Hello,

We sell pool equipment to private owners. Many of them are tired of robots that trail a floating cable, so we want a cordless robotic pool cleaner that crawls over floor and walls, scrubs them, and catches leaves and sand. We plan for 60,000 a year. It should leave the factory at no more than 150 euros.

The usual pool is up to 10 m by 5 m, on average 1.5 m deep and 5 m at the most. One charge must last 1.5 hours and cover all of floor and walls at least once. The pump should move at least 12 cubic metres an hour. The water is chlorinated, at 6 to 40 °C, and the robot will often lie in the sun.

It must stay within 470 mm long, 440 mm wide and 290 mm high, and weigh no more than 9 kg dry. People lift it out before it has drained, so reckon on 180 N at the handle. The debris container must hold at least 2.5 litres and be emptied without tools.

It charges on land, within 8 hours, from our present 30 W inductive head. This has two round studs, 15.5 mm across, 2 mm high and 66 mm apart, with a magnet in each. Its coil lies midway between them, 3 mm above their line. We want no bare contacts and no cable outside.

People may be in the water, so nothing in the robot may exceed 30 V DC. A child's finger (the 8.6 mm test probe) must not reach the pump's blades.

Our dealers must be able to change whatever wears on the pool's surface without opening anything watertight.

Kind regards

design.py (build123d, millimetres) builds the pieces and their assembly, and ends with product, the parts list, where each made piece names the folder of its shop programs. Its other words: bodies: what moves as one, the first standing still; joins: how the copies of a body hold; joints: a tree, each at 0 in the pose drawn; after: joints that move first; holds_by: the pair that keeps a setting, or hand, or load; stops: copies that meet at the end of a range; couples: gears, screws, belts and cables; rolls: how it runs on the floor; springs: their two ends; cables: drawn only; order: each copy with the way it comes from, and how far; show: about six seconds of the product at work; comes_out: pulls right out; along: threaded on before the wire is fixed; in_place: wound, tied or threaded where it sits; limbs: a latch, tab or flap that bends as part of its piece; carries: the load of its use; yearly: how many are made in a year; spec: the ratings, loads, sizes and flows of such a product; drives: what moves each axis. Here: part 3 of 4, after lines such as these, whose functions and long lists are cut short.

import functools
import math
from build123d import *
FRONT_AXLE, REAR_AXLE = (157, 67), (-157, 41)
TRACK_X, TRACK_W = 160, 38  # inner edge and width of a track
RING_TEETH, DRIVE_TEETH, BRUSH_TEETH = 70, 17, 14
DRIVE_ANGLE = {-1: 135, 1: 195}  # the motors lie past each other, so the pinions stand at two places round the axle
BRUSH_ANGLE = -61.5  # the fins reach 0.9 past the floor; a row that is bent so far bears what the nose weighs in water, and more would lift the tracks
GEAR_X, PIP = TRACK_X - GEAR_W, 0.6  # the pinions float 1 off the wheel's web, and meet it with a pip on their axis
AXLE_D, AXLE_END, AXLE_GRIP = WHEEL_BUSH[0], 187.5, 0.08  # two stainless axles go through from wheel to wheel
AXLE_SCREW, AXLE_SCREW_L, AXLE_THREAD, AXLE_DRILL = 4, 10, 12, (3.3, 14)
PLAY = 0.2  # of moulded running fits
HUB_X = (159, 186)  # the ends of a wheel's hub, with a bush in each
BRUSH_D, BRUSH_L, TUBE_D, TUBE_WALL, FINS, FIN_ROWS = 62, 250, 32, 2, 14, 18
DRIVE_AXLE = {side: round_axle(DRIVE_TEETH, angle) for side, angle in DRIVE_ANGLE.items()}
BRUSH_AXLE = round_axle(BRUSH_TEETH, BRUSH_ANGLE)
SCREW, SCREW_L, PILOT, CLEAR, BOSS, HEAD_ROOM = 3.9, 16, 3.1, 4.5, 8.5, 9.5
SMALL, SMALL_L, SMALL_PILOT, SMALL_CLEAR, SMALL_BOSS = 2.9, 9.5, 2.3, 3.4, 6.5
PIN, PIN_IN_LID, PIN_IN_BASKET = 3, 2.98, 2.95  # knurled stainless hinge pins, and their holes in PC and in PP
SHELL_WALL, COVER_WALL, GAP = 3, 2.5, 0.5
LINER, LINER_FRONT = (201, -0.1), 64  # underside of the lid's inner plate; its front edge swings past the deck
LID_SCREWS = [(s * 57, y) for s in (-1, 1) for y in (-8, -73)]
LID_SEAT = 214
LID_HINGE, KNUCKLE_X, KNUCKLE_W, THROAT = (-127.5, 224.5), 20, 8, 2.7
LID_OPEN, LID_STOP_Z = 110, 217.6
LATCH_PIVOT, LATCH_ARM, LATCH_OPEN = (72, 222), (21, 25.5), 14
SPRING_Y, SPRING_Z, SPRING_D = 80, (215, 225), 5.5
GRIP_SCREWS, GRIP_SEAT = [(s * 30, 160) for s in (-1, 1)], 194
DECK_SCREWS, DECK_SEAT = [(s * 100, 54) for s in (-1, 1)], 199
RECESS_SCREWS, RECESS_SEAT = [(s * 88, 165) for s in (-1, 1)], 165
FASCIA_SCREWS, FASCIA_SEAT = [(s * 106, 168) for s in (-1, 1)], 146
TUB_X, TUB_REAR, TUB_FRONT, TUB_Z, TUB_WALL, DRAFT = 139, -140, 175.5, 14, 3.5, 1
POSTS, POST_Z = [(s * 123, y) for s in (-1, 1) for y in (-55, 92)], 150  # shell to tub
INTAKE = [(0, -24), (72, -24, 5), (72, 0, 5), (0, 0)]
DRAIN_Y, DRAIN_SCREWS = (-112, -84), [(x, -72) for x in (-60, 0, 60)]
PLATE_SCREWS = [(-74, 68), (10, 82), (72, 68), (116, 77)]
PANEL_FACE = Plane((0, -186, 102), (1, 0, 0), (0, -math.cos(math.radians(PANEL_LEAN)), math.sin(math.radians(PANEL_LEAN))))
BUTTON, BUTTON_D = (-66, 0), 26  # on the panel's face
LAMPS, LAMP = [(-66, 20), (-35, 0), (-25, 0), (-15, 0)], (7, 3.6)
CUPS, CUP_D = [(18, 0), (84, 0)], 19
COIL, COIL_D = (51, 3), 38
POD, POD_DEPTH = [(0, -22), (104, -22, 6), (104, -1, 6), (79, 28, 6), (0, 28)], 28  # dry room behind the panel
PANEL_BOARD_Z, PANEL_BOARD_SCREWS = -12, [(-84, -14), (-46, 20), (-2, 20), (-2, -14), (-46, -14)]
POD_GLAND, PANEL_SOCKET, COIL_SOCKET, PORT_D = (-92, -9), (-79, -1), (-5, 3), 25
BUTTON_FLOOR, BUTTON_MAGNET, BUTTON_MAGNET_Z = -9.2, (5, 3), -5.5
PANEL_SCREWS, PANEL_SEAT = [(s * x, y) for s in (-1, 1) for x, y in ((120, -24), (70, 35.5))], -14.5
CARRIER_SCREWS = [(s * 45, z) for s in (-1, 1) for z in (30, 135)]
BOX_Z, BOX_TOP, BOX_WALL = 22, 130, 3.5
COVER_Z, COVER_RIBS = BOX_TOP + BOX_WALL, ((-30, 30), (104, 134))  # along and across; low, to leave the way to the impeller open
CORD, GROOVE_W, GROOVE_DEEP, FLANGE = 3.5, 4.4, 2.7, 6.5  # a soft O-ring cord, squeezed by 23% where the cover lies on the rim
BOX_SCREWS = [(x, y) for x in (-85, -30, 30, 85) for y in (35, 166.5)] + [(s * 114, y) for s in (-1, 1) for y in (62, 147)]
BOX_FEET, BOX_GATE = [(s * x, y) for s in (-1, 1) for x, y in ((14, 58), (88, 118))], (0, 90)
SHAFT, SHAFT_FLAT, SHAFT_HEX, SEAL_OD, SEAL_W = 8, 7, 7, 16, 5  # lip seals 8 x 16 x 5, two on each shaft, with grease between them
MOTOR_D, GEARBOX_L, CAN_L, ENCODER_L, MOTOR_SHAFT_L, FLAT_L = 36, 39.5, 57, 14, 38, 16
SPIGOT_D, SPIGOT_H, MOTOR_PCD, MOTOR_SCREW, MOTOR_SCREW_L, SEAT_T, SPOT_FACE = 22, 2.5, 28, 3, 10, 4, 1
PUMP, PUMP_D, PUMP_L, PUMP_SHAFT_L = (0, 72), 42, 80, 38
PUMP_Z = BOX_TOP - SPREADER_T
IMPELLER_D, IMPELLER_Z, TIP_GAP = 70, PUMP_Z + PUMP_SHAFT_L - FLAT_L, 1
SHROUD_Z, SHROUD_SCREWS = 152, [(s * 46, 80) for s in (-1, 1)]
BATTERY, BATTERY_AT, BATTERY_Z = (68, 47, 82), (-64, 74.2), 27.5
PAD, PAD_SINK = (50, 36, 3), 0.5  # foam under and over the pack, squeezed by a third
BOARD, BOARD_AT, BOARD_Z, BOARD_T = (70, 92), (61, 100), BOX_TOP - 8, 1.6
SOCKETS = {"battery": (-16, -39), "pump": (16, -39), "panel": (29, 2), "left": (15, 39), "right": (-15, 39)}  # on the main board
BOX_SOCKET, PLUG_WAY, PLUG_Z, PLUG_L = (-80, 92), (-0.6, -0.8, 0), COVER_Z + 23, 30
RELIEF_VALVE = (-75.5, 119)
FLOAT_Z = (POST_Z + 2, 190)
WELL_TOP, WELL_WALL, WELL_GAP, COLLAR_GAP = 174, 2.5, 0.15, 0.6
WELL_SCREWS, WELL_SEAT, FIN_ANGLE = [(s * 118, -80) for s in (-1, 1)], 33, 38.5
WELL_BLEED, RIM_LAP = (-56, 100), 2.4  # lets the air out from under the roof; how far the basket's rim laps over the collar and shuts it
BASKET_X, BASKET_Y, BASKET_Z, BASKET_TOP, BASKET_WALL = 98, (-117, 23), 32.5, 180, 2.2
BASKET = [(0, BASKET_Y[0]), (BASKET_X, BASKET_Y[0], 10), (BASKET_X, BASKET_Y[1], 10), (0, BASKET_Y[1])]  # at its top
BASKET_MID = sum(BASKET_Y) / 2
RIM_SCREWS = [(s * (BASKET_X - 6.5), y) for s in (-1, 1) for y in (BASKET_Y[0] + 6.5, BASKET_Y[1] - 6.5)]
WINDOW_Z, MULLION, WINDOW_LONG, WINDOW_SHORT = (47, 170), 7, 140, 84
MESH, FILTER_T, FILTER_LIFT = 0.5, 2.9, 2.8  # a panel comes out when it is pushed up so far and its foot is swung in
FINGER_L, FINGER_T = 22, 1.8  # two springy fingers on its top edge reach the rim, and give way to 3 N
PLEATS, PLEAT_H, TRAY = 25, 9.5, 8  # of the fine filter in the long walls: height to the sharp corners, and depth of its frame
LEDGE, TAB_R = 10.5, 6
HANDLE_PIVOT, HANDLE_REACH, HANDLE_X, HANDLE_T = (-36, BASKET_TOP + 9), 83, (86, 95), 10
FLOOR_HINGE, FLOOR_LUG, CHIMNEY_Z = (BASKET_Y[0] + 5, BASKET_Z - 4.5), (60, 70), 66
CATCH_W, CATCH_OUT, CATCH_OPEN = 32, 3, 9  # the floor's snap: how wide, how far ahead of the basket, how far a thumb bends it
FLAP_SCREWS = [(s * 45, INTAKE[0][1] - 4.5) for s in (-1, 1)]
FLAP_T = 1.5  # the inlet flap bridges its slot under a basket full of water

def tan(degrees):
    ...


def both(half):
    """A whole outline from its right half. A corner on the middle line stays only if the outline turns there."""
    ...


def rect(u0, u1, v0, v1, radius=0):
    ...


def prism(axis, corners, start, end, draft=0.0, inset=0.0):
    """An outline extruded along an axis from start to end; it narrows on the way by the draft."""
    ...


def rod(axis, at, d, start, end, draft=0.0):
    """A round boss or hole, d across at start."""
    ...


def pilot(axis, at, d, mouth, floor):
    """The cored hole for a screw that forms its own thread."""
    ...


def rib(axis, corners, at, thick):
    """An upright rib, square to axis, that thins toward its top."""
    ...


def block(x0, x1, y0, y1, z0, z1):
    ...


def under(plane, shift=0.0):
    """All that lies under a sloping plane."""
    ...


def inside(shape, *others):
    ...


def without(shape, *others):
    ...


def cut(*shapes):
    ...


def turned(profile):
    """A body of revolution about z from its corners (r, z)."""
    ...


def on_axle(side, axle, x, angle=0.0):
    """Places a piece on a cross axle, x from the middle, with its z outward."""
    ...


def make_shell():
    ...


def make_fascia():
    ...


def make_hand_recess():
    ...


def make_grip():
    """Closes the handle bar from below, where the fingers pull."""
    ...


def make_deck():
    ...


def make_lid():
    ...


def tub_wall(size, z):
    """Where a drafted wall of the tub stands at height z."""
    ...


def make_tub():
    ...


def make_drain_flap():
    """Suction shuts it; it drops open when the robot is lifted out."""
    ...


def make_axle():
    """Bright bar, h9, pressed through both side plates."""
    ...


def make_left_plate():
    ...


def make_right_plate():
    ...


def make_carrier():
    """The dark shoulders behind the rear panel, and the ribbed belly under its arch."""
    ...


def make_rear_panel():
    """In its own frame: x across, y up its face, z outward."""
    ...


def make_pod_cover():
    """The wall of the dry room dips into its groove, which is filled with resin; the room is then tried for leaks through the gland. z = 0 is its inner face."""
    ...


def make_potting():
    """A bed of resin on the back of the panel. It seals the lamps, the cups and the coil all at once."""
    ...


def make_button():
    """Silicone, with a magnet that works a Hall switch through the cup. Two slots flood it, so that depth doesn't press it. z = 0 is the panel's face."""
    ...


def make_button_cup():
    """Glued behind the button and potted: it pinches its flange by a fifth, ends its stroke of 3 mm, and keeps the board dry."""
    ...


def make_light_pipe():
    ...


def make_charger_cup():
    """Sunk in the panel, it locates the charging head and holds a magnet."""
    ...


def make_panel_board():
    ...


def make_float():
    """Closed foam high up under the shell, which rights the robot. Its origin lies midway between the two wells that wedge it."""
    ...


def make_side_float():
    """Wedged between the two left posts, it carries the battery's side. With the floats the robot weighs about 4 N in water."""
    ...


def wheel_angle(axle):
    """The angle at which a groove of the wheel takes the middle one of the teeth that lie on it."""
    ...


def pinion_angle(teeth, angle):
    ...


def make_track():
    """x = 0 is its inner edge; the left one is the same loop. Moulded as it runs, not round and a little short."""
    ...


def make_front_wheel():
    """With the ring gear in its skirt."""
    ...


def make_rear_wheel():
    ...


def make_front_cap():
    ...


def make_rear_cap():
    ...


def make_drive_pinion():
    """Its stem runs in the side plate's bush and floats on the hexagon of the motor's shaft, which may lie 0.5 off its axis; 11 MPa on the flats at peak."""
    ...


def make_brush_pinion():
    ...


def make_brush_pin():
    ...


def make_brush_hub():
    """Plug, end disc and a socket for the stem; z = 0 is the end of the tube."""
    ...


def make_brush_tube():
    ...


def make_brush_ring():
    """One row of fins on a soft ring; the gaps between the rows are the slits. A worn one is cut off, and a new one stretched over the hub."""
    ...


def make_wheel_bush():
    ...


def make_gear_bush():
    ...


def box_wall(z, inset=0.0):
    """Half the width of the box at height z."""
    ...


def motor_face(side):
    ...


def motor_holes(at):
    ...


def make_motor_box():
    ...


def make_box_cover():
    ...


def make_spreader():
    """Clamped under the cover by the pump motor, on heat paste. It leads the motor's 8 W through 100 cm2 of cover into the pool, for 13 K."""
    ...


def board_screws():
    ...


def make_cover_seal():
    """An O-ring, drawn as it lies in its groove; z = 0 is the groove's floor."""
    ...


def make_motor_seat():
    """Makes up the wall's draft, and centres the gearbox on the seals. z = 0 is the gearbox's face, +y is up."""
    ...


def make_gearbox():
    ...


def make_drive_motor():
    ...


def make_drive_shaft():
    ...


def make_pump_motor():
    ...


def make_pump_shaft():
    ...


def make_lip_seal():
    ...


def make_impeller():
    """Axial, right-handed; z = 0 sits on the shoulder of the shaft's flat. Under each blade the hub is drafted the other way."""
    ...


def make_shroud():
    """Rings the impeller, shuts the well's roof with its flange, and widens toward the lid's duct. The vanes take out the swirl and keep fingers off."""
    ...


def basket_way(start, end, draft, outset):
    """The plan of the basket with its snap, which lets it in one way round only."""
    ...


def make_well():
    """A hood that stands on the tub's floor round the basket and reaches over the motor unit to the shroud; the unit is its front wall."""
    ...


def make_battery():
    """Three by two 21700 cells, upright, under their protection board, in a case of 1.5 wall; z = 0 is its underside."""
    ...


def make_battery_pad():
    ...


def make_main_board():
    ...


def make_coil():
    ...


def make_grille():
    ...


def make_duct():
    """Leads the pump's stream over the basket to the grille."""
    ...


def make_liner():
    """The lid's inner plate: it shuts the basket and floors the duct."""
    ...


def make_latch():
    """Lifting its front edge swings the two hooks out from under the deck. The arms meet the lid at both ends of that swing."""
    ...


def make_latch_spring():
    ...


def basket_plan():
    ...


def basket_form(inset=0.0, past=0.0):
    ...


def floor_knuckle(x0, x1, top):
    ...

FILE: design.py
def basket_sides():
    """For each wall: a plane on its inner face, with x along it, y up it and z into the basket, and the width of its windows."""
    middle, lean = sum(WINDOW_Z) / 2, math.radians(0.6)
    draw = BASKET_WALL + (BASKET_TOP - middle) * math.tan(lean)
    places = [((0, BASKET_Y[0] + draw), (0, 1), WINDOW_LONG), ((0, BASKET_Y[1] - draw), (0, -1), WINDOW_LONG),
              ((draw - BASKET_X, BASKET_MID), (1, 0), WINDOW_SHORT), ((BASKET_X - draw, BASKET_MID), (-1, 0), WINDOW_SHORT)]
    return [(Plane((*at, middle), (-v, u, 0), (u * math.cos(lean), v * math.cos(lean), math.sin(lean))), wide) for at, (u, v), wide in places]


def panes(wide):
    tall = WINDOW_Z[1] - WINDOW_Z[0]
    return [rect(*sorted((a * MULLION / 2, a * wide / 2)), *sorted((b * MULLION / 2, b * tall / 2)), 2) for a in (-1, 1) for b in (-1, 1)]

def windows(wide):
    """Through a wall of the basket. In the short walls, round tabs stand into the upper two."""
    top, holes = (WINDOW_Z[1] - WINDOW_Z[0]) / 2, [prism("z", pane, 0.1, -BASKET_WALL - 1) for pane in panes(wide)]
    tabs = [rod("z", at, d, 1, -5) for s in (-1, 1) for at, d in (((s * (wide + MULLION) / 4, top), 2 * TAB_R), ((s * (wide / 2 + 15), top - 17), 37))]
    return holes if wide == WINDOW_LONG else [without(hole, *tabs) for hole in holes]


def make_basket_frame():
    plan, front = basket_plan(), BASKET_Y[1]
    with BuildPart() as frame:
        add(basket_form())
        add(prism("z", both(BASKET), BASKET_TOP, BASKET_TOP - BASKET_WALL))
        cut(basket_form(BASKET_WALL, 1))
        # a ledge with a lip takes the feet of the filter panels, and covers the notches of the floor
        add(without(prism("z", plan, BASKET_Z, BASKET_Z + 2.5, inset=2.6), prism("z", plan, BASKET_Z - 1, BASKET_Z + 3, -DRAFT, LEDGE)))
        add(without(prism("z", plan, BASKET_Z + 2, BASKET_Z + 2.2 + FILTER_LIFT, inset=7), prism("z", plan, BASKET_Z - 1, BASKET_Z + 9, -DRAFT, 8.9)))
        add([plane * block(s * (wide / 2 + 3.2), s * (wide / 2 + 5), filter_size(wide)[1] - 1, filter_size(wide)[1] + 2.8, -1, 4) for plane, wide in basket_sides() for s in (-1, 1)])
        add([rod("z", at, SMALL_BOSS, BASKET_TOP - 1, BASKET_TOP - 11, 0.5) for at in RIM_SCREWS])
        cut(*[pilot("z", at, SMALL_PILOT, BASKET_TOP + 1, BASKET_TOP - 9.5) for at in RIM_SCREWS])
        cut(*[plane * window for plane, wide in basket_sides() for window in windows(wide)])
        add([floor_knuckle(s * FLOOR_LUG[0], s * FLOOR_LUG[1], BASKET_Z + 1) for s in (-1, 1)])
        cut(rod("x", FLOOR_HINGE, PIN_IN_BASKET, -100, 100))
        add(prism("x", [(front - 2.5, BASKET_Z + 7.5), (front + 0.7, BASKET_Z + 12.3), (front + 0.7, BASKET_Z + 13.5), (front - 2.5, BASKET_Z + 13.5)], -14, 14))  # catch of the floor
    return frame.part


def filter_size(wide):
    return wide + 6, BASKET_Z + 2.6 - sum(WINDOW_Z) / 2, BASKET_TOP - FILTER_LIFT - sum(WINDOW_Z) / 2


def filter_outline(wide):
    """A panel's edge, with its two fingers over their notches."""
    across, low, high = filter_size(wide)
    tip, top = wide / 2 - 8, high + FILTER_LIFT - 0.05
    root, notch = tip - FINGER_L, high - FINGER_T - 1.2
    return both([(0, low), (across / 2, low, 2), (across / 2, high, 2), (tip + 2, high), (tip + 2, notch), (root, notch, 0.5), (root, high - FINGER_T, 0.5), (tip, top - FINGER_T), (tip, top), (tip - 2, top), (root, high), (0, high)])


def make_short_filter():
    """Holds the flat mesh against the basket's wall; z = 0 lies on the mesh."""
    wide, tall = WINDOW_SHORT, WINDOW_Z[1] - WINDOW_Z[0]
    with BuildPart() as panel:
        add(prism("z", filter_outline(wide), 0, FILTER_T - MESH))
        cut(*[prism("z", pane, -1, 4) for pane in panes(wide)])
        add([Rot(0, 0, s * math.degrees(math.atan2(tall, wide))) * block(-math.hypot(wide, tall) / 2 - 1, math.hypot(wide, tall) / 2 + 1, -1, 1, 0, FILTER_T - MESH) for s in (-1, 1)])
    return panel.part


def make_short_mesh():
    across, low, high = filter_size(WINDOW_SHORT)
    with BuildPart() as cloth:
        add(prism("z", rect(-across / 2, across / 2, low, high, 2), 0, MESH))
    return cloth.part


def long_window():
    half = (WINDOW_Z[1] - WINDOW_Z[0]) / 2
    return rect(-WINDOW_LONG / 2, WINDOW_LONG / 2, -half, half)


def make_long_filter():
    """A tray that is sealed all round the pleats; the stream presses its flange on the basket's wall, where z = 0 lies."""
    with BuildPart() as tray:
        add(prism("z", filter_outline(WINDOW_LONG), 0, FILTER_T))
        add(prism("z", long_window(), 1, TRAY, DRAFT, -1.9))
        cut(prism("z", long_window(), -0.5, TRAY + 0.5, -0.5, 0.04))
    return tray.part


def pleats(lift):
    """Corners along the cloth's outer face, or, lifted by its thickness, its inner one."""
    step = WINDOW_LONG / PLEATS / 2
    rise = MESH * math.hypot(step, PLEAT_H) / step
    middle = TRAY / 2 + (lift - 0.5) * rise
    folds = [((k + 0.5) * step - WINDOW_LONG / 2, middle + (k % 2 - 0.5) * PLEAT_H, 0.3 + MESH * (k % 2 == lift)) for k in range(2 * PLEATS)]
    return [(-WINDOW_LONG / 2, middle), *folds, (WINDOW_LONG / 2, middle)]


def make_long_mesh():
    """The fine filter: pleated polyester, with 2.8 times the area of its window."""
    half = (WINDOW_Z[1] - WINDOW_Z[0]) / 2
    with BuildPart() as cloth:
        add(prism("y", pleats(0) + pleats(1)[::-1], -half, half))
    return cloth.part


def collar():
    return rect(-HANDLE_X[0] + 1, HANDLE_X[0] - 1, BASKET_Y[0] + 14, BASKET_Y[1] - 8, 10)


def make_basket_rim():
    top = BASKET_TOP + 3
    with BuildPart() as rim:
        add(basket_way(BASKET_TOP, top, 0, RIM_LAP))
        add(inside(prism("z", collar(), top - 1, 220, 0.6, 1.5), under(LINER, -0.3)))
        cut(prism("z", collar(), BASKET_TOP - 1, 221, 0.6, 3.6))
        # lips that keep the filter panels upright
        add([plane * block(-wide / 2 + 10, wide / 2 - 10, filter_size(wide)[2] - 2.2, filter_size(wide)[2] + FILTER_LIFT + 1, FILTER_T + 0.3, FILTER_T + 2.1) for plane, wide in basket_sides()])
        for s in (-1, 1):
            add(prism("z", rect(*sorted((s * (HANDLE_X[0] - 0.3), s * (HANDLE_X[0] - 4))), HANDLE_PIVOT[0] - 5, HANDLE_PIVOT[0] + 5), top - 1, HANDLE_PIVOT[1] + 5, 0.5))
            add(prism("z", rect(*sorted((s * (HANDLE_X[0] - 3), s * HANDLE_X[1])), HANDLE_PIVOT[0] + HANDLE_T / 2 - 0.05, HANDLE_PIVOT[0] + HANDLE_T / 2 + 3), top - 1, HANDLE_PIVOT[1] + 6, 0.6))  # stop of the handle
            stop = HANDLE_PIVOT[0] + HANDLE_T / 2 + 2
            add(rib("x", [(stop, top - 1), (stop + 16, top - 1), (stop, HANDLE_PIVOT[1] + 5.5)], s * (HANDLE_X[1] - 2), 2))
        cut(rod("x", HANDLE_PIVOT, PIN_IN_BASKET, -100, 100), *[rod("z", at, SMALL_CLEAR, BASKET_TOP - 1, top + 1) for at in RIM_SCREWS], *[rod("z", at, 6.4, top - 1.5, top + 1) for at in RIM_SCREWS])
    return rim.part


def handle_form(inset=0.0):
    y, end = HANDLE_PIVOT[0], HANDLE_PIVOT[0] - HANDLE_REACH
    low, high = HANDLE_PIVOT[1] - HANDLE_T / 2, HANDLE_PIVOT[1] + HANDLE_T / 2
    bow = [(-HANDLE_X[1], y + 6), (-HANDLE_X[1], end, 20), (HANDLE_X[1], end, 20), (HANDLE_X[1], y + 6), (HANDLE_X[0], y + 6), (HANDLE_X[0], end + 11, 10), (-HANDLE_X[0], end + 11, 10), (-HANDLE_X[0], y + 6)]
    return inside(prism("z", bow, low - bool(inset), high + 1, DRAFT, inset), prism("x", [(end - 5, low - 4 * bool(inset)), (y + 5 + inset / 8, low - 4 * bool(inset), 4.9), (y + 5, high, 4.9), (end - 5, high)], -100, 100, inset=inset))


def make_basket_handle():
    """A channel, open below as it lies folded."""
    with BuildPart() as handle:
        add(handle_form())
        cut(handle_form(2))
        add([prism("z", rect(*sorted((s * (HANDLE_X[0] + 1), s * (HANDLE_X[1] - 1))), HANDLE_PIVOT[0] - 14, HANDLE_PIVOT[0] - 12), HANDLE_PIVOT[1] + 4, BASKET_TOP + 3, DRAFT) for s in (-1, 1)])  # feet on which it rests
        cut(rod("x", HANDLE_PIVOT, PIN + PLAY, -100, 100))
        x, y = sum(HANDLE_X) / 2, HANDLE_PIVOT[0]
        cut(*[block(s * x - 1.2, s * x + 1.2, y - far - 2.5, y - far + 2.5, HANDLE_PIVOT[1], BASKET_TOP + 20) for s in (-1, 1) for far in (18, 28)])
    return handle.part


def make_basket_floor():
    """Drops open for emptying; the raised inlet keeps the dirt in."""
    low, shrink, front = BASKET_Z - 2.5, (BASKET_TOP - BASKET_Z) * tan(0.6), BASKET_Y[1]
    with BuildPart() as floor:
        add(prism("z", both(BASKET), low, BASKET_Z - 0.1, inset=shrink - 0.6))
        cut(block(-100, 100, -130, FLOOR_HINGE[0], 0, 60), *[block(*sorted((s * (FLOOR_LUG[0] - 0.3), s * (FLOOR_LUG[1] + 0.3))), -130, FLOOR_HINGE[0] + 3.7, 0, 60) for s in (-1, 1)])
        add(prism("z", both(INTAKE), low + 1, CHIMNEY_Z, DRAFT, -2.2))
        add([rod("z", at, SMALL_BOSS + 0.5, CHIMNEY_Z, low + 1, -0.6) for at in FLAP_SCREWS])
        cut(prism("z", both(INTAKE), low - 1, CHIMNEY_Z + 1, DRAFT), *[pilot("z", at, SMALL_PILOT, CHIMNEY_Z + 1, CHIMNEY_Z - 10) for at in FLAP_SCREWS], *[rod("z", at, 3.6, low - 1, CHIMNEY_Z - 12, 0.6) for at in FLAP_SCREWS])
        y, z = FLOOR_HINGE
        add([prism("x", [(y + 9, low + 1), (y + 3, z - 3.3, 3), (y - 3.3, z - 3.3, 3), (y - 3.3, z + 3.3, 3), (y + 2, z + 3.3)], s * (FLOOR_LUG[1] + 0.3), s * (FLOOR_LUG[1] + 4)) for s in (-1, 1)])
        cut(rod("x", FLOOR_HINGE, PIN + PLAY, -110, 110))
        # the snap that keeps it shut, over a window for the mould
        add(block(-CATCH_W / 2, CATCH_W / 2, front - 4, front + CATCH_OUT, low, BASKET_Z - 0.1))
        add(prism("x", [(front + 1.2, low + 1), (front + CATCH_OUT, low + 1), (front + 2.5, BASKET_Z + 19), (front + 1.2, BASKET_Z + 19),
                        (front - 1, BASKET_Z + 14.7), (front - 1, BASKET_Z + 13.7), (front + 1, BASKET_Z + 13.7)], -10, 10))
        cut(block(-10.5, 10.5, front - 1.2, front + 1.2, low - 1, BASKET_Z))
    return floor.part


def make_inlet_flap():
    """Suction lifts it; z = 0 lies on the inlet."""
    with BuildPart() as flap:
        add(prism("z", rect(-INTAKE[1][0] - 2, INTAKE[1][0] + 2, FLAP_SCREWS[0][1] - 6, INTAKE[2][1] + 2, 5), 0, FLAP_T))
        cut(*[rod("z", at, SMALL_CLEAR, -1, FLAP_T + 1) for at in FLAP_SCREWS])
    return flap.part


# ======================================================================= standard parts

def pan_screw(d, length, head, tall, point):
    with BuildPart() as screw:
        add(turned([(0, -length), (d / 2 - point * 0.5, -length), (d / 2, point - length), (d / 2, 0), (head / 2, 0), (head / 2, tall * 0.55), (head * 0.32, tall), (0, tall)]))
        cut(*[Rot(0, 0, a) * prism("y", [(-head * 0.27, tall + 0.1), (head * 0.27, tall + 0.1), (0.3, tall * 0.3), (-0.3, tall * 0.3)], -d * 0.11, d * 0.11) for a in (0, 90)])
    return screw.part


def make_screw():
    return pan_screw(SCREW, SCREW_L, 7.4, 3.24, 3.1)


def make_small_screw():
    return pan_screw(SMALL, SMALL_L, 5.5, 2.41, 2.3)


def make_motor_screw():
    return pan_screw(MOTOR_SCREW, MOTOR_SCREW_L, 5.6, 2.4, 0.5)


def make_axle_screw():
    return pan_screw(AXLE_SCREW, AXLE_SCREW_L, 8, 3.1, 0.9)


def make_washer():
    with BuildPart() as washer:
        add(turned([(2.15, 0), (8, 0), (8, 1.2), (2.15, 1.2)]))
    return washer.part


def make_pin(length):
    """Knurled over the length that sits in its host; drawn plain."""
    with BuildPart() as pin:
        add(turned([(0, 0), (PIN / 2 - 0.3, 0), (PIN / 2, 0.3), (PIN / 2, length - 0.3), (PIN / 2 - 0.3, length), (0, length)]))
    return pin.part


def make_magnet():
    with BuildPart() as magnet:
        add(rod("z", (0, 0), 12, 0, 3))
    return magnet.part


def make_button_magnet():
    with BuildPart() as magnet:
        add(rod("z", (0, 0), BUTTON_MAGNET[0], 0, BUTTON_MAGNET[1]))
    return magnet.part


def make_socket():
    """M12 connector to IEC 61076-2-101; z = 0 bears on the wall, with its O-ring."""
    with BuildPart() as socket:
        add(rod("z", (0, 0), 12, -8, 13))
        with BuildSketch():
            RegularPolygon(7.5, 6, major_radius=False)
        extrude(amount=4)
        cut(rod("z", (0, 0), 8.4, 6, 14))
    return socket.part


def make_plug():
    """Its angled mate, moulded onto the panel's cable, which leaves along x; z = 0 is the same wall."""
    with BuildPart() as plug:
        add(turned([(6, 6), (7.25, 6), (7.25, 17), (6.5, 17), (6.5, PLUG_Z - COVER_Z + 6.5, 2), (0, PLUG_Z - COVER_Z + 6.5), (0, 6.5), (4.1, 6.5), (4.1, 13), (6, 13)]))
        add(rod("x", (0, PLUG_Z - COVER_Z), 10.5, 0, PLUG_L, 2.5))
    return plug.part


def make_gland():
    with BuildPart() as gland:
        add(turned([(3, -8), (6, -8), (6, 5.5), (8.4, 5.5), (8.4, 16), (6, 22), (3, 22)]))
        with BuildSketch():
            RegularPolygon(7.5, 6, major_radius=False)
            Circle(5, mode=Mode.SUBTRACT)
        extrude(amount=3.5)
    return gland.part


def make_relief_valve():
    """Shut against the pool, it opens outward at 0.2 bar if a cell gives off gas. Its hole is also the port of the leak test; z = 0 bears on the wall."""
    with BuildPart() as valve:
        add(turned([(3.5, -8), (6, -8), (6, 3), (7, 3), (7, 10, 1.5), (0, 10), (0, 3), (3.5, 3)]))
        with BuildSketch():
            RegularPolygon(7.5, 6, major_radius=False)
            Circle(5, mode=Mode.SUBTRACT)
        extrude(amount=3.5)
    return valve.part


def make_gland_nut():
    with BuildPart() as nut:
        with BuildSketch():
            RegularPolygon(8.5, 6, major_radius=False)
            Circle(6, mode=Mode.SUBTRACT)
        extrude(amount=4)
    return nut.part


# ======================================================================= assembly

SIDES = (-1, 1)  # copy 1 is the left one, copy 2 the right
UP, DOWN = (0, 0, 1), (0, 0, -1)


def facing(point, way):
    """Places a piece with its z along way."""
    return Plane(point, z_dir=way).location


def inward(u, v):
    """Square to the tub's drafted wall, into the tub."""
    return u, v, tan(DRAFT)


AXLES = [(s, axle) for axle in (FRONT_AXLE, REAR_AXLE) for s in SIDES]
DRIVE_PLACE = {s: pinion_angle(DRIVE_TEETH, DRIVE_ANGLE[s]) for s in SIDES}
BRUSH_PLACE = pinion_angle(BRUSH_TEETH, BRUSH_ANGLE)
FACE = PANEL_FACE.location

# Every screw for plastics: the group that it belongs to, the middle of its head's seat, and the way that the head looks.
SCREWS = {
    "cover": [((*at, COVER_Z), UP) for at in BOX_SCREWS],
    "well": [((*at, WELL_SEAT + 3), UP) for at in WELL_SCREWS],
    "shroud": [((*at, WELL_TOP + 3), UP) for at in SHROUD_SCREWS],
    "unit": [((*at, BOX_Z - 4), DOWN) for at in BOX_FEET],
    "fascia": [((x, FASCIA_SEAT - COVER_WALL, z), (0, -1, -tan(0.5))) for x, z in FASCIA_SCREWS],
    "carrier": [((x, tub_wall(TUB_REAR, z) + TUB_WALL, z), inward(0, 1)) for x, z in CARRIER_SCREWS],
    "left plate": [((TUB_WALL - tub_wall(TUB_X, z), y, z), inward(1, 0)) for y, z in PLATE_SCREWS],
    "right plate": [((tub_wall(TUB_X, z) - TUB_WALL, y, z), inward(-1, 0)) for y, z in PLATE_SCREWS],
    "grip": [((*at, GRIP_SEAT - 3), DOWN) for at in GRIP_SCREWS],
    "shell": [((*at, POST_Z + 3), UP) for at in POSTS],
    "deck": [((*at, DECK_SEAT + 3), UP) for at in DECK_SCREWS],
    "lid": [((*at, LID_SEAT - 2.5), DOWN) for at in LID_SCREWS],
}
SMALL_SCREWS = {
    "main board": [((*at, BOARD_Z - BOARD_T), DOWN) for at in board_screws()],
    "panel board": [(PANEL_FACE.from_local_coords((*at, PANEL_BOARD_Z - BOARD_T)), -PANEL_FACE.z_dir) for at in PANEL_BOARD_SCREWS],
    "panel": [(PANEL_FACE.from_local_coords((*at, PANEL_SEAT - 2.2)), -PANEL_FACE.z_dir) for at in PANEL_SCREWS],
    "drain": [((*at, TUB_Z - 1.3), DOWN) for at in DRAIN_SCREWS],
    "recess": [((x, RECESS_SEAT - COVER_WALL, z), (0, -1, 0)) for x, z in RECESS_SCREWS],
    "rim": [((*at, BASKET_TOP + 1.5), UP) for at in RIM_SCREWS],
    "flap": [((*at, CHIMNEY_Z + FLAP_T - 0.1), UP) for at in FLAP_SCREWS],
}
MOTOR_SCREWS = {
    "left": [((SPOT_FACE - box_wall(DRIVE_AXLE[-1][1]), *at), (-1, 0, 0)) for at in motor_holes(DRIVE_AXLE[-1])],
    "right": [((box_wall(DRIVE_AXLE[1][1]) - SPOT_FACE, *at), (1, 0, 0)) for at in motor_holes(DRIVE_AXLE[1])],
    "pump": [((*at, COVER_Z), UP) for at in motor_holes(PUMP)],
    "impeller": [((*PUMP, IMPELLER_Z + FLAT_L + 3), UP)],
}

AXLE_SCREWS = {"axle": [((s * (AXLE_END + 1.2), *axle), (s, 0, 0)) for s, axle in AXLES]}


def fitted(table, screw):
    return [facing(*place) * screw for places in table.values() for place in places]


if __name__ == "__main__":
    front_wheel, rear_wheel, front_cap, rear_cap, track = make_front_wheel(), make_rear_wheel(), make_front_cap(), make_rear_cap(), make_track()
    wheel_bush, gear_bush, washer, drive_pinion = make_wheel_bush(), make_gear_bush(), make_washer(), make_drive_pinion()
    hub, ring, lip_seal, wedge = make_brush_hub(), make_brush_ring(), make_lip_seal(), make_motor_seat()
    gearbox, drive_motor, drive_shaft = make_gearbox(), make_drive_motor(), make_drive_shaft()
    light_pipe, cup, magnet, gland_nut = make_light_pipe(), make_charger_cup(), make_magnet(), make_gland_nut()
    foam, bar, pad, pin = make_float(), make_axle(), make_battery_pad(), make_pin(16)
    walls = [plane.location for plane, _ in basket_sides()]
    long_mesh, short_mesh, long_filter, short_filter = make_long_mesh(), make_short_mesh(), make_long_filter(), make_short_filter()
    assembly = Compound(children=[
        make_tub(),  # Tub-1
        make_shell(),  # Upper shell-1
        make_fascia(),  # Fascia-1
        make_hand_recess(),  # Hand recess-1
        make_grip(),  # Handle grip-1
        make_deck(),  # Deck-1
        make_left_plate(),  # Left side plate-1
        make_right_plate(),  # Right side plate-1
        Pos(0, 0, TUB_Z - 1.5) * make_drain_flap(),  # Drain flap-1
        *[on_axle(1, axle, 0) * bar for axle in (FRONT_AXLE, REAR_AXLE)],  # Axle
        *[Pos(s * POSTS[2][0], (POSTS[0][1] + POSTS[1][1]) / 2, FLOAT_Z[0]) * Rot(0, 0, 90 - s * 90) * foam for s in SIDES],  # Float
        make_side_float(),  # Side float-1
        make_carrier(),  # Panel carrier-1
        FACE * make_rear_panel(),  # Rear panel-1
        FACE * Pos(*BUTTON) * make_button(),  # Power button-1
        FACE * Pos(*BUTTON, BUTTON_MAGNET_Z) * make_button_magnet(),  # Button magnet-1
        FACE * Pos(*BUTTON) * make_button_cup(),  # Button cup-1
        *[FACE * Pos(*at) * light_pipe for at in LAMPS],  # Light pipe
        *[FACE * Pos(*at) * cup for at in CUPS],  # Charger cup
        *[FACE * Pos(*at, -7.2) * magnet for at in CUPS],  # Magnet
        FACE * Pos(*COIL, -2) * make_coil(),  # Charging coil-1
        FACE * make_potting(),  # Potting-1
        FACE * Pos(0, 0, PANEL_BOARD_Z - BOARD_T) * make_panel_board(),  # Panel board-1
        FACE * Pos(0, 0, -POD_DEPTH) * make_pod_cover(),  # Pod cover-1
        FACE * Pos(*POD_GLAND, -POD_DEPTH - COVER_WALL) * Rot(180, 0, 0) * make_gland(),  # Cable gland-1
        Pos(*BOX_SOCKET, COVER_Z) * make_socket(),  # Cable socket-1
        Plane((*BOX_SOCKET, COVER_Z), PLUG_WAY, UP).location * make_plug(),  # Cable plug-1
        *[place * gland_nut for place in (Pos(*BOX_SOCKET, BOX_TOP - 4), FACE * Pos(*POD_GLAND, -POD_DEPTH) * Rot(0, 0, 30), Pos(*RELIEF_VALVE, BOX_TOP - 4))],  # Gland nut
        Pos(*RELIEF_VALVE, COVER_Z) * make_relief_valve(),  # Relief valve-1
        make_motor_box(),  # Motor box-1
        make_box_cover(),  # Box cover-1
        Pos(0, 0, BOX_TOP - GROOVE_DEEP) * make_cover_seal(),  # Cover seal-1
        *[Pos(*BATTERY_AT, z) * pad for z in (BATTERY_Z + PAD_SINK - PAD[2], BATTERY_Z + BATTERY[2] - PAD_SINK)],  # Battery pad
        Pos(*BATTERY_AT, BATTERY_Z) * make_battery(),  # Battery pack-1
        Pos(0, 0, PUMP_Z) * make_spreader(),  # Heat spreader-1
        Pos(*BOARD_AT, BOARD_Z) * Rot(0, 180, 0) * make_main_board(),  # Main board-1
        *[on_axle(s, DRIVE_AXLE[s], motor_face(s), 90 - s * 90) * wedge for s in SIDES],  # Motor seat
        *[on_axle(s, DRIVE_AXLE[s], motor_face(s)) * gearbox for s in SIDES],  # Drive gearbox
        *[on_axle(s, DRIVE_AXLE[s], motor_face(s)) * drive_motor for s in SIDES],  # Drive motor
        *[on_axle(s, DRIVE_AXLE[s], motor_face(s), DRIVE_PLACE[s]) * drive_shaft for s in SIDES],  # Drive shaft
        *[on_axle(s, DRIVE_AXLE[s], box_wall(DRIVE_AXLE[s][1]) + 0.5 + k * SEAL_W) * lip_seal for s in SIDES for k in (0, 1)],  # Lip seal
        *[Pos(*PUMP, COVER_Z + 0.5 + k * SEAL_W) * lip_seal for k in (0, 1)],  # Lip seal
        Pos(*PUMP, PUMP_Z) * make_pump_motor(),  # Pump motor-1
        Pos(*PUMP, PUMP_Z) * make_pump_shaft(),  # Pump shaft-1
        Pos(*PUMP, IMPELLER_Z) * make_impeller(),  # Impeller-1
        make_shroud(),  # Shroud-1
        make_well(),  # Filter well-1
        *[on_axle(s, DRIVE_AXLE[s], GEAR_X, DRIVE_PLACE[s]) * drive_pinion for s in SIDES],  # Drive pinion
        *[on_axle(s, axle, GEAR_X - 1.3) * gear_bush for s in SIDES for axle in (DRIVE_AXLE[s], BRUSH_AXLE)],  # Gear bush
        *[on_axle(s, FRONT_AXLE, TRACK_X, wheel_angle(FRONT_AXLE)) * front_wheel for s in SIDES],  # Front wheel
        *[on_axle(s, REAR_AXLE, TRACK_X, wheel_angle(REAR_AXLE)) * rear_wheel for s in SIDES],  # Rear wheel
        *[on_axle(s, FRONT_AXLE, TRACK_X, wheel_angle(FRONT_AXLE)) * front_cap for s in SIDES],  # Front cap
        *[on_axle(s, REAR_AXLE, TRACK_X, wheel_angle(REAR_AXLE)) * rear_cap for s in SIDES],  # Rear cap
        *[on_axle(s, axle, x) * Rot(turn, 0, 0) * wheel_bush for x, turn in zip(HUB_X, (180, 0)) for s, axle in AXLES],  # Wheel bush
        *[on_axle(s, axle, AXLE_END) * washer for s, axle in AXLES],  # Washer
        *[Pos(x, 0, 0) * track for x in (-TRACK_X - TRACK_W, TRACK_X)],  # Track
        on_axle(1, BRUSH_AXLE, 0) * make_brush_tube(),  # Brush tube-1
        *[on_axle(1, BRUSH_AXLE, (k / FIN_ROWS - 0.5) * BRUSH_L, -90 + 180 / FINS) * ring for k in range(FIN_ROWS)],  # Brush ring
        *[on_axle(s, BRUSH_AXLE, BRUSH_L / 2, BRUSH_PLACE) * hub for s in SIDES],  # Brush hub
        on_axle(-1, BRUSH_AXLE, GEAR_X, BRUSH_PLACE) * make_brush_pinion(),  # Brush pinion-1
        on_axle(1, BRUSH_AXLE, GEAR_X, BRUSH_PLACE) * make_brush_pin(),  # Brush pin-1
        make_lid(),  # Lid-1
        make_grille(),  # Outlet grille-1
        make_duct(),  # Outlet duct-1
        make_liner(),  # Lid liner-1
        make_latch(),  # Latch-1
        Pos(0, SPRING_Y, SPRING_Z[0]) * make_latch_spring(),  # Latch spring-1
        on_axle(1, LATCH_PIVOT, -25) * make_pin(50),  # Latch pin-1
        *[on_axle(s, axle, x) * pin for axle, x in ((LID_HINGE, KNUCKLE_X - 8), (HANDLE_PIVOT, HANDLE_X[1] - 16), (FLOOR_HINGE, FLOOR_LUG[0] - 1)) for s in SIDES],  # Hinge pin
        make_basket_frame(),  # Basket frame-1
        make_basket_rim(),  # Basket rim-1
        make_basket_handle(),  # Basket handle-1
        make_basket_floor(),  # Basket floor-1
        Pos(0, 0, CHIMNEY_Z) * make_inlet_flap(),  # Inlet flap-1
        *[wall * long_mesh for wall in walls[:2]],  # Long filter mesh
        *[wall * short_mesh for wall in walls[2:]],  # Short filter mesh
        *[wall * long_filter for wall in walls[:2]],  # Long filter frame
        *[wall * Pos(0, 0, MESH) * short_filter for wall in walls[2:]],  # Short filter frame
        *fitted(SCREWS, make_screw()),  # Screw
        *fitted(SMALL_SCREWS, make_small_screw()),  # Small screw
        *fitted(MOTOR_SCREWS, make_motor_screw()),  # Sealing screw
        *fitted(AXLE_SCREWS, make_axle_screw()),  # Axle screw
    ])


# ======================================================================= product

def copies(name, *numbers):
    return [f"{name}-{n}" for n in numbers]


def screws(group):
    """The copies of one group of screws."""
    for name, table in (("Screw", SCREWS), ("Small screw", SMALL_SCREWS), ("Sealing screw", MOTOR_SCREWS), ("Axle screw", AXLE_SCREWS)):
        if group in table:
            first = sum(len(table[g]) for g in list(table)[:list(table).index(group)]) + 1
            return copies(name, *range(first, first + len(table[group])))


def put(what, way=UP, travel=40, **more):
    return {"put": [what] if isinstance(what, str) else what, "from": list(way), "travel": travel, **more}

def drive_in(group):
    """Steps that drive a group of screws, each from where its head looks."""
    ways = {}
    for copy, (_, way) in zip(screws(group), {**SCREWS, **SMALL_SCREWS, **MOTOR_SCREWS, **AXLE_SCREWS}[group]):
        ways.setdefault(tuple(way), []).append(copy)
    return [put(names, way, 20) for way, names in ways.items()]


def made(folder, material, finish, **more):
    return {"folder": folder, "material": material, "finish": finish, **more}


def hinge(name, on, at, axis=(1, 0, 0), **more):
    return {"name": name, "type": "hinge", "on": on, "moves": name, "at": list(at), "axis": list(axis), **more}


def tapped(depth):
    return [{"male": False, "d": MOTOR_SCREW, "pitch": 0.5, "from": [x, y, 0], "to": [x, y, -depth]} for x, y in motor_holes((0, 0))]


def socket(name, aside=0):
    """The mouth of a socket on the main board."""
    return BOARD_AT[0] - SOCKETS[name][0] + aside, BOARD_AT[1] + SOCKETS[name][1], BOARD_Z - BOARD_T - 7


def motor_plug(side, aside=0):
    y, z = DRIVE_AXLE[side]
    return side * (motor_face(side) - GEARBOX_L - CAN_L - ENCODER_L - 4.5), y + aside, z - 7 * side


def in_pod(x, y, z):
    return tuple(PANEL_FACE.from_local_coords((x, y, z)))


def wire(d, finish, *points):
    return {"d": d, "finish": finish, "through": [["chassis", list(p), list(way)] for p, way in points]}


NAVY, DARK, TURQUOISE, GREY = "#141b2b plastic", "#101319 plastic", "#6fd8d6 plastic", "#6d7074 plastic"
WHITE, BLACK, SMOKE = "#f1f1f3 plastic", "#0c0c0d plastic", "#182033 plastic"
GEAR_MOTOR = "planetary gear motor 36 mm, 24 V, 110 rpm, 1.5 N m, 51:1, Hall encoder, hard-chromed stainless shaft 8 x 38 with a hexagon of 7"
PUMP_MOTOR = "brushless DC motor 42 x 80, 24 V, 4000 rpm, 0.185 N m, with its driver and Hall encoder, two ball bearings, hard-chromed stainless shaft 8 x 38"
OUT, IN = tuple(PANEL_FACE.z_dir), tuple(-PANEL_FACE.z_dir)
LEFT, RIGHT, AHEAD, BACK = (-1, 0, 0), (1, 0, 0), (0, 1, 0), (0, -1, 0)
NAMED = {-1: "left", 1: "right"}
MOTOR_LEAD = ((1.5, "red rubber", 2.2), (1.5, "black rubber", 0), (2.4, "grey rubber", -2.6))  # two power cores and the signal lead: diameter, finish, place in the plug
POWER_LEAD = ((2.2, "red rubber", 3.5), (2.2, "black rubber", 0), (2, "grey rubber", -3.5))
WHEEL_RATIO = RING_TEETH / DRIVE_TEETH
RINGS = copies("Brush ring", *range(1, FIN_ROWS + 1))
UNDER_BASKET = {"latch": LATCH_OPEN, "lid": LID_OPEN, "basket handle": -90}

product = {
    "name": "Cordless robotic pool cleaner (tracked underwater robot)",
    "yearly": 60000,
    "pieces": {
        "Tub": made("tub", "ABS", DARK),
        "Upper shell": made("upper_shell", "ASA", NAVY),
        "Fascia": made("fascia", "ASA", NAVY),
        "Hand recess": made("hand_recess", "ASA", TURQUOISE),
        "Handle grip": made("handle_grip", "ASA", NAVY),
        "Deck": made("deck", "ASA", NAVY),
        "Left side plate": made("left_side_plate", "ASA", NAVY),
        "Right side plate": made("right_side_plate", "ASA", NAVY),
        "Drain flap": made("drain_flap", "rubber EPDM", "black rubber"),
        "Axle": made("axle", "stainless steel 316", "stainless steel",
                     threads=[{"male": False, "d": AXLE_SCREW, "pitch": 0.7, "from": [0, 0, s * AXLE_END], "to": [0, 0, s * (AXLE_END - AXLE_THREAD)]} for s in SIDES]),
        "Float": made("float", "foam", "white foam"),
        "Side float": made("side_float", "foam", "white foam"),
        "Panel carrier": made("panel_carrier", "ASA", NAVY),
        "Rear panel": made("rear_panel", "ASA", TURQUOISE),
        "Power button": made("power_button", "silicone", "#ecebe6 rubber"),
        "Button magnet": {"bought": "samarium-cobalt disc magnet 5 x 3", "material": "steel", "finish": "grey zinc steel", "grams": 0.5},
        "Button cup": made("button_cup", "ASA", DARK),
        "Light pipe": made("light_pipe", "PC", "#2f9e5b plastic"),
        "Charger cup": made("charger_cup", "ASA", DARK),
        "Magnet": {"bought": "MAGNET 12x3"},
        "Charging coil": {"bought": "inductive charging receiver coil 38 mm on ferrite, 24 uH, 30 W", "material": "copper", "finish": "copper", "grams": 22},
        "Potting": {"bought": "polyurethane potting resin, two-part, clear, for use under water", "material": "TPU", "finish": "clear", "grams": 15},
        "Panel board": made("panel_board", "FR4", "green"),
        "Pod cover": made("pod_cover", "ASA", DARK),
        "Cable gland": {"bought": "GLAND M12"},  # IP68; its gasket is not drawn
        "Cable socket": {"bought": "M12 panel connector, 8 poles, 2 A, IP68, fixing thread M12 x 1.5, with O-ring and leads", "material": "PA6", "finish": "black plastic", "grams": 6,
                         "threads": [{"male": True, "d": 12, "pitch": 1.5, "from": [0, 0, 0], "to": [0, 0, -8]}, {"male": True, "d": 12, "pitch": 1, "from": [0, 0, 4], "to": [0, 0, 13]}]},
        # Only its ring turns onto the socket; drawn as one with the body
        "Cable plug": {"bought": "M12 angled connector, 8 poles, 2 A, IP68, moulded onto its cable", "material": "TPU", "finish": "black plastic", "grams": 12,
                       "threads": [{"male": False, "d": 12, "pitch": 1, "from": [0, 0, 6], "to": [0, 0, 13]}]},
        "Gland nut": {"bought": "nylon locknut M12 x 1.5 for cable glands", "material": "PA6", "finish": "light grey plastic", "grams": 1,
                      "threads": [{"male": False, "d": 12, "pitch": 1.5, "from": [0, 0, 0], "to": [0, 0, 4]}]},
        "Relief valve": {"bought": "pressure relief valve for battery cases, M12 x 1.5, opens at 0.2 bar, IP68, with O-ring", "material": "PA6", "finish": "black plastic", "grams": 3,
                         "threads": [{"male": True, "d": 12, "pitch": 1.5, "from": [0, 0, 0], "to": [0, 0, -8]}]},
        "Motor box": made("motor_box", "PP-GF30", BLACK),
        "Box cover": made("box_cover", "PP-GF30", BLACK),
        "Cover seal": {"bought": "O-ring 195 x 3.5, EPDM 50", "material": "rubber EPDM", "finish": "black rubber", "grams": 7},
        "Battery pad": made("battery_pad", "foam", "dark grey foam"),
        "Battery pack": {"bought": "lithium-ion battery pack 6S1P 21700, 21.6 V 5 Ah, 108 Wh, with protection and balancing board, fuse and two thermistors", "material": "ABS", "finish": "#2a62b8 plastic", "grams": 560},
        "Heat spreader": made("heat_spreader", "aluminium 5052-H32", "aluminium"),
        "Main board": made("main_board", "FR4", "green"),
        "Motor seat": made("motor_seat", "PP-GF30", BLACK),
        "Drive gearbox": {"bought": GEAR_MOTOR, "material": "steel and zinc", "finish": "steel", "grams": 182, "threads": tapped(7)},
        "Drive motor": {"bought": GEAR_MOTOR, "material": "zinc steel", "finish": "grey zinc steel", "grams": 227},
        "Drive shaft": {"bought": GEAR_MOTOR, "material": "stainless steel 316", "finish": "stainless steel", "grams": 17},
        "Lip seal": {"bought": "rotary shaft seal 8 x 16 x 5, short lip for 3 bar at 3000 rpm, NBR, stainless spring, greased", "material": "rubber NBR", "finish": "black rubber", "grams": 1.5},
        "Pump motor": {"bought": PUMP_MOTOR, "material": "zinc steel", "finish": "grey zinc steel", "grams": 620, "threads": tapped(9)},
        "Pump shaft": {"bought": PUMP_MOTOR, "material": "stainless steel 316", "finish": "stainless steel", "grams": 16,
                       "threads": [{"male": False, "d": MOTOR_SCREW, "pitch": 0.5, "from": [0, 0, PUMP_SHAFT_L], "to": [0, 0, PUMP_SHAFT_L - 11]}]},
        "Impeller": made("impeller", "PP-GF30", BLACK),
        "Shroud": made("shroud", "PP-GF30", BLACK),
        "Filter well": made("filter_well", "PP-GF30", BLACK),
        "Drive pinion": made("drive_pinion", "acetal (POM)", WHITE),
        "Gear bush": {"bought": "flanged plain bush 12 x 14 x 9, flange 20, plastic", "material": "acetal (POM)", "finish": "dark grey plastic", "grams": 0.8},
        "Front wheel": made("front_wheel", "acetal (POM)", NAVY),
        "Rear wheel": made("rear_wheel", "acetal (POM)", NAVY),
        "Front cap": made("front_cap", "ASA", NAVY),
        "Rear cap": made("rear_cap", "ASA", NAVY),
        "Wheel bush": {"bought": "flanged plain bush 10 x 12 x 10, flange 18, plastic", "material": "acetal (POM)", "finish": "dark grey plastic", "grams": 0.7},
        "Washer": {"bought": "penny washer M4, 16 x 1.2, A4 stainless", "material": "stainless steel 316", "finish": "stainless steel", "grams": 1.8},
        "Track": made("track", "TPU", GREY),
        "Brush tube": made("brush_tube", "PVC", GREY),
        "Brush ring": made("brush_ring", "TPE", GREY),
        "Brush hub": made("brush_hub", "ABS", GREY),
        "Brush pinion": made("brush_pinion", "acetal (POM)", WHITE),
        "Brush pin": made("brush_pin", "acetal (POM)", WHITE),
        "Lid": made("lid", "PC", SMOKE),
        "Outlet grille": made("outlet_grille", "ASA", TURQUOISE),
        "Outlet duct": made("outlet_duct", "ABS", TURQUOISE),
        "Lid liner": made("lid_liner", "PC", "#1c212b plastic"),
        "Latch": made("latch", "acetal (POM)", TURQUOISE),
        "Latch spring": made("latch_spring", "stainless steel 316", "stainless steel"),
        "Latch pin": {"bought": "knurled pin 3 x 50, A4 stainless", "material": "stainless steel 316", "finish": "stainless steel", "grams": 2.8},
        "Hinge pin": {"bought": "knurled pin 3 x 16, A4 stainless", "material": "stainless steel 316", "finish": "stainless steel", "grams": 0.9},
        "Basket frame": made("basket_frame", "PP", BLACK),
        "Basket rim": made("basket_rim", "PP", WHITE),
        "Basket handle": made("basket_handle", "PP-GF30", WHITE),
        "Basket floor": made("basket_floor", "PP", WHITE),
        "Inlet flap": made("inlet_flap", "silicone", "#d9d9d6 rubber"),
        "Long filter mesh": made("long_filter_mesh", "fabric", "white fabric"),
        "Short filter mesh": made("short_filter_mesh", "fabric", "white fabric"),
        "Long filter frame": made("long_filter_frame", "PP", BLACK),
        "Short filter frame": made("short_filter_frame", "PP", BLACK),
        "Screw": {"bought": "TAPPING 3.9x16", "material": "stainless steel 316", "finish": "stainless steel"},
        "Small screw": {"bought": "TAPPING 2.9x9.5", "material": "stainless steel 316", "finish": "stainless steel"},
        "Sealing screw": {"bought": "sealing pan head screw M3x10, A4 stainless, with an O-ring under its head and thread lock", "material": "stainless steel 316", "finish": "stainless steel", "grams": 0.9,
                          "threads": [{"male": True, "d": MOTOR_SCREW, "pitch": 0.5, "from": [0, 0, 0], "to": [0, 0, -MOTOR_SCREW_L]}]},
        "Axle screw": {"bought": "ISO7045 M4x10", "material": "stainless steel 316", "finish": "stainless steel"},  # with a patch of thread lock
    },
    "bodies": {
        "chassis": ["Tub-1"],
        **{f"{NAMED[s]} wheel": [f"Front wheel-{n}", f"Front cap-{n}", *copies("Wheel bush", n, n + 4)] for n, s in enumerate(SIDES, 1)},
        **{f"{NAMED[s]} idler": [f"Rear wheel-{n}", f"Rear cap-{n}", *copies("Wheel bush", n + 2, n + 6)] for n, s in enumerate(SIDES, 1)},
        **{f"{NAMED[s]} pinion": [f"Drive pinion-{n}", f"Drive shaft-{n}"] for n, s in enumerate(SIDES, 1)},
        "brush": ["Brush tube-1", "Brush pinion-1", "Brush pin-1", *copies("Brush hub", 1, 2), *RINGS],
        "impeller": ["Impeller-1", "Pump shaft-1", *screws("impeller")],
        "lid": ["Lid-1", "Outlet grille-1", "Outlet duct-1", "Lid liner-1", "Latch pin-1", "Latch spring-1", *copies("Hinge pin", 1, 2), *screws("lid")],
        "latch": ["Latch-1"],
        "basket": ["Basket frame-1", "Basket rim-1", *copies("Hinge pin", 3, 4, 5, 6), *screws("rim"),
                   *[f"{size} filter {part}-{n}" for size in ("Long", "Short") for part in ("mesh", "frame") for n in (1, 2)]],
        "basket handle": ["Basket handle-1"],
        "basket floor": ["Basket floor-1", "Inlet flap-1", *screws("flap")],
    },
    "joins": [
        *[[f"Lip seal-{n}", "Motor box-1" if n < 5 else "Box cover-1", "press"] for n in range(1, 7)],
        *[[f"Gear bush-{n}", "Left side plate-1" if n < 3 else "Right side plate-1", "press"] for n in range(1, 5)],
        *[[f"Wheel bush-{n + k}", f"{end} wheel-{n}", "press"] for k, end in ((0, "Front"), (2, "Rear"), (4, "Front"), (6, "Rear")) for n in (1, 2)],
        *[[f"Axle-{n}", f"{side} side plate-1", "press"] for side in ("Left", "Right") for n in (1, 2)],
        *[[f"{end} cap-{n}", f"{end} wheel-{n}", "snap"] for end in ("Front", "Rear") for n in (1, 2)],
        *[[f"Brush hub-{n}", "Brush tube-1", "glue"] for n in (1, 2)],
        *[[ring, "Brush tube-1", "press"] for ring in RINGS],
        *[[f"Float-{n}", "Upper shell-1", "press"] for n in (1, 2)],
        ["Side float-1", "Tub-1", "press"],
        *[[f"Light pipe-{n}", "Rear panel-1", "glue"] for n in range(1, 5)],
        *[[f"Charger cup-{n}", "Rear panel-1", "glue"] for n in (1, 2)],
        *[[f"Magnet-{n}", f"Charger cup-{n}", "glue"] for n in (1, 2)],
        ["Button cup-1", "Rear panel-1", "glue"],
        ["Charging coil-1", "Rear panel-1", "glue"],
        ["Potting-1", "Rear panel-1", "glue"],
        ["Pod cover-1", "Rear panel-1", "glue"],
        *[[f"Battery pad-{n}", "Battery pack-1", "glue"] for n in (1, 2)],
        ["Latch pin-1", "Lid-1", "press"],
        *[[f"Hinge pin-{n}", host, "press"] for n, host in enumerate(["Lid-1"] * 2 + ["Basket rim-1"] * 2 + ["Basket frame-1"] * 2, 1)],
        *[[f"{size} filter mesh-{n}", f"{size} filter frame-{n}", "weld"] for size in ("Long", "Short") for n in (1, 2)],  # the frame is melted into the polyester
    ],
    "joints": [
        *[hinge(f"{NAMED[s]} wheel", "chassis", (s * sum(HUB_X) / 2, *FRONT_AXLE)) for s in SIDES],
        *[hinge(f"{NAMED[s]} idler", "chassis", (s * sum(HUB_X) / 2, *REAR_AXLE)) for s in SIDES],
        *[hinge(f"{NAMED[s]} pinion", "chassis", (s * (GEAR_X - 5), *DRIVE_AXLE[s])) for s in SIDES],
        hinge("brush", "chassis", (0, *BRUSH_AXLE)),
        hinge("impeller", "chassis", (*PUMP, BOX_TOP), UP),
        hinge("lid", "chassis", (0, *LID_HINGE), range=[0, LID_OPEN], after={"latch": LATCH_OPEN}, holds_by="hand"),  # open, it leans past upright on its stop
        hinge("latch", "lid", (0, *LATCH_PIVOT), range=[0, LATCH_OPEN]),
        {"name": "basket", "type": "slide", "on": "chassis", "moves": "basket", "at": [0, BASKET_MID, BASKET_Z], "axis": [0, 0, 1], "range": [0, 300], "comes_out": True, "after": UNDER_BASKET, "holds_by": "hand"},
        hinge("basket handle", "basket", (0, *HANDLE_PIVOT), range=[-90, 0], after={"latch": LATCH_OPEN, "lid": LID_OPEN}, holds_by="hand"),
        hinge("basket floor", "basket", (0, *FLOOR_HINGE), range=[-90, 0], after={**UNDER_BASKET, "basket": 300, "floor catch": -CATCH_OPEN}, holds_by=["Basket floor-1", "Basket frame-1"]),
    ],
    "limbs": [
        {"name": "floor catch", "of": "Basket floor-1", "box": [[-10.2, BASKET_Y[1] - 1.1, BASKET_Z], [10.2, BASKET_Y[1] + 3.5, BASKET_Z + 20]], "at": [0, BASKET_Y[1] + 2, BASKET_Z], "axis": [1, 0, 0], "range": [-CATCH_OPEN, 0]},
        {"name": "inlet flap", "of": "Inlet flap-1", "box": [[-80, INTAKE[0][1] - 1, -1], [80, 15, FLAP_T + 1]], "at": [0, INTAKE[0][1] - 1, CHIMNEY_Z + FLAP_T / 2], "axis": [1, 0, 0], "range": [0, 70]},
    ],
    "stops": [
        {"joint": "lid", "at": LID_OPEN, "between": ["Lid-1", "Upper shell-1"]},
        {"joint": "latch", "at": LATCH_OPEN, "between": ["Latch-1", "Lid-1"]},
        {"joint": "basket handle", "at": -90, "between": ["Basket handle-1", "Basket rim-1"]},
        {"joint": "basket handle", "at": 0, "between": ["Basket handle-1", "Basket rim-1"]},
        {"joint": "basket", "at": 0, "between": ["Basket floor-1", "Tub-1"]},
    ],
    "couples": [
        *[{"follows": f"{NAMED[s]} pinion", "drive": f"{NAMED[s]} wheel", "ratio": WHEEL_RATIO, "between": [f"Drive pinion-{n}", f"Front wheel-{n}"]} for n, s in enumerate(SIDES, 1)],
        *[{"follows": f"{NAMED[s]} idler", "drive": f"{NAMED[s]} wheel", "between": [f"Rear wheel-{n}", f"Front wheel-{n}"], "belt": f"Track-{n}"} for n, s in enumerate(SIDES, 1)],
        {"follows": "brush", "drive": "left wheel", "ratio": RING_TEETH / BRUSH_TEETH, "between": ["Brush pinion-1", "Front wheel-1"]},
    ],
    "springs": [{"copy": "Latch spring-1", "from": ["latch", [0, SPRING_Y, SPRING_Z[0]]], "to": ["lid", [0, SPRING_Y, SPRING_Z[1]]]}],
    "drives": [
        *[{"joint": f"{NAMED[s]} wheel", "by": [f"Drive gearbox-{n}", f"Drive shaft-{n}"], "rated": 2, "peak": 5, "speed": 145} for n, s in enumerate(SIDES, 1)],
        {"joint": "impeller", "by": ["Pump motor-1", "Pump shaft-1"], "rated": 0.185, "peak": 0.25, "speed": 18000},
    ],
    "rolls": {"along": [0, 1, 0], "wheels": [[f"{NAMED[s]} wheel", f"Front wheel-{n}"] for n, s in enumerate(SIDES, 1)]},
    # Supply. VBAT: the pack, 21.6 V (25.2 V full), 6.5 A at peak, by a 10 A plug and a 10 A fuse; its thermistors go to charger and controller by a two-core lead in the same plug.
    # +3V3: regulator on the main board, for controller and button, fed through two diodes by VBAT or the charging coil. Encoders and sensors hang on a switched branch, so the robot takes 0.15 mA when it is off: a tenth of the pack in four months.
    # Left and right drive motor, 1 A rated and held to that, which is 5 N m at the wheel and 34 MPa in the teeth: a DRV8871 bridge each, by two power cores; the Hall encoder by a four-core lead in the same plug.
    # Pump motor, 2.2 A and 4.6 at peak: VBAT through a switch and a shunt on the main board by two cores and a 10 A plug, speed command and tacho by a two-core lead to its own driver.
    # Charging: coil, rectifier and a clamp that shorts the coil at 28 V on the panel board; a BQ24610 on the main board gives 1 A up to 25.2 V between 0 and 45 C, and wakes a flat pack.
    # Its enable pin is pulled low; the controller, which the coil feeds if the pack is flat, raises it only while the box's humidity sensor reads dry.
    # Panel: button, four lamps and the rectified charging current by one eight-core cable, from its gland to a plug on the motor unit.
    # The button works a Hall switch, at which the controller stops all three drives, as it does out of water, or if the box's humidity sensor finds a leak; the coil has a two-core lead to the panel board. There is no brake and no fan.
    # The leads of pack and drive motors lie in loops under the board, and are plugged in with the cover held 100 above the box.
    "cables": [
        *[wire(d, finish, ((-34.5 - k * 0.8, 78, BATTERY_Z + BATTERY[2]), UP), ((-32 - k * 0.8, 90, 121), (0.4, 1, 0)), ((-12, 101, 119 - k), (1, 0.1, -0.2)), ((14, 99, 108 - k), (1, -0.2, -0.7)), ((46, 84 + k, 60), (0.5, -0.3, -1)), ((68, 72 + k, 42), (1, -0.4, 0)),
               ((84 + k, 63, 70), UP), (socket("battery", k), UP)) for d, finish, k in POWER_LEAD],
        *[wire(d, finish, ((PUMP_D / 2 + 3, PUMP[1], PUMP_Z - PUMP_L + 16 - k), RIGHT), (socket("pump", k), UP)) for d, finish, k in POWER_LEAD],
        *[wire(d, finish, (motor_plug(-1, -k), RIGHT), ((62, 122, 88 + k), (1, -0.4, -0.1)), ((86, 96, 88 + k), BACK), ((64, 74, 90 + k), LEFT), ((44, 104, 92 + k), AHEAD), (socket("left", k), UP)) for d, finish, k in MOTOR_LEAD],
        *[wire(d, finish, (motor_plug(1, -k), LEFT), ((-38, 113 - k, 63), (0, -0.3, 1)), ((-18, 106 - k, 79), RIGHT), ((40, 94 - k, 74), (1, -0.3, -0.2)), ((70, 88 - k, 70), RIGHT), ((90 + k, 110, 82), (0, 1, 0.4)), (socket("right", k), UP))
          for d, finish, k in MOTOR_LEAD],
        wire(4, "grey rubber", (socket("panel"), DOWN), ((12, 105, 96), LEFT), ((-58, 106.5, 106), (-1, 0, 0.2)), ((*BOX_SOCKET, COVER_Z - 8), UP)),
        wire(5.8, "black rubber", (tuple(Vector(*BOX_SOCKET, PLUG_Z) + Vector(PLUG_WAY) * PLUG_L), PLUG_WAY), ((-111.8, 40, 156), BACK), ((-111.8, -55, 155), BACK), ((-117, -88, 125), (0, -0.45, -0.9)),
             ((-112, -108, 90), (0.5, -0.62, -0.6)), ((-97, -123.8, 81.4), (0.67, -0.74, 0)),
             (in_pod(*POD_GLAND, -POD_DEPTH - COVER_WALL - 22), OUT), (in_pod(*POD_GLAND, 5.5 - POD_DEPTH), OUT)),
        wire(1.6, "grey rubber", (in_pod(*POD_GLAND, 5.5 - POD_DEPTH), OUT), (in_pod(*PANEL_SOCKET, PANEL_BOARD_Z - BOARD_T - 5), RIGHT)),
        wire(1.2, "copper", (in_pod(COIL[0] - 8, COIL[1], -6.5), (-1, *IN[1:])), (in_pod(CUPS[0][0] + 10, COIL[1], -10), LEFT), (in_pod(COIL_SOCKET[0] + 6, COIL_SOCKET[1], PANEL_BOARD_Z + 2), LEFT)),
    ],
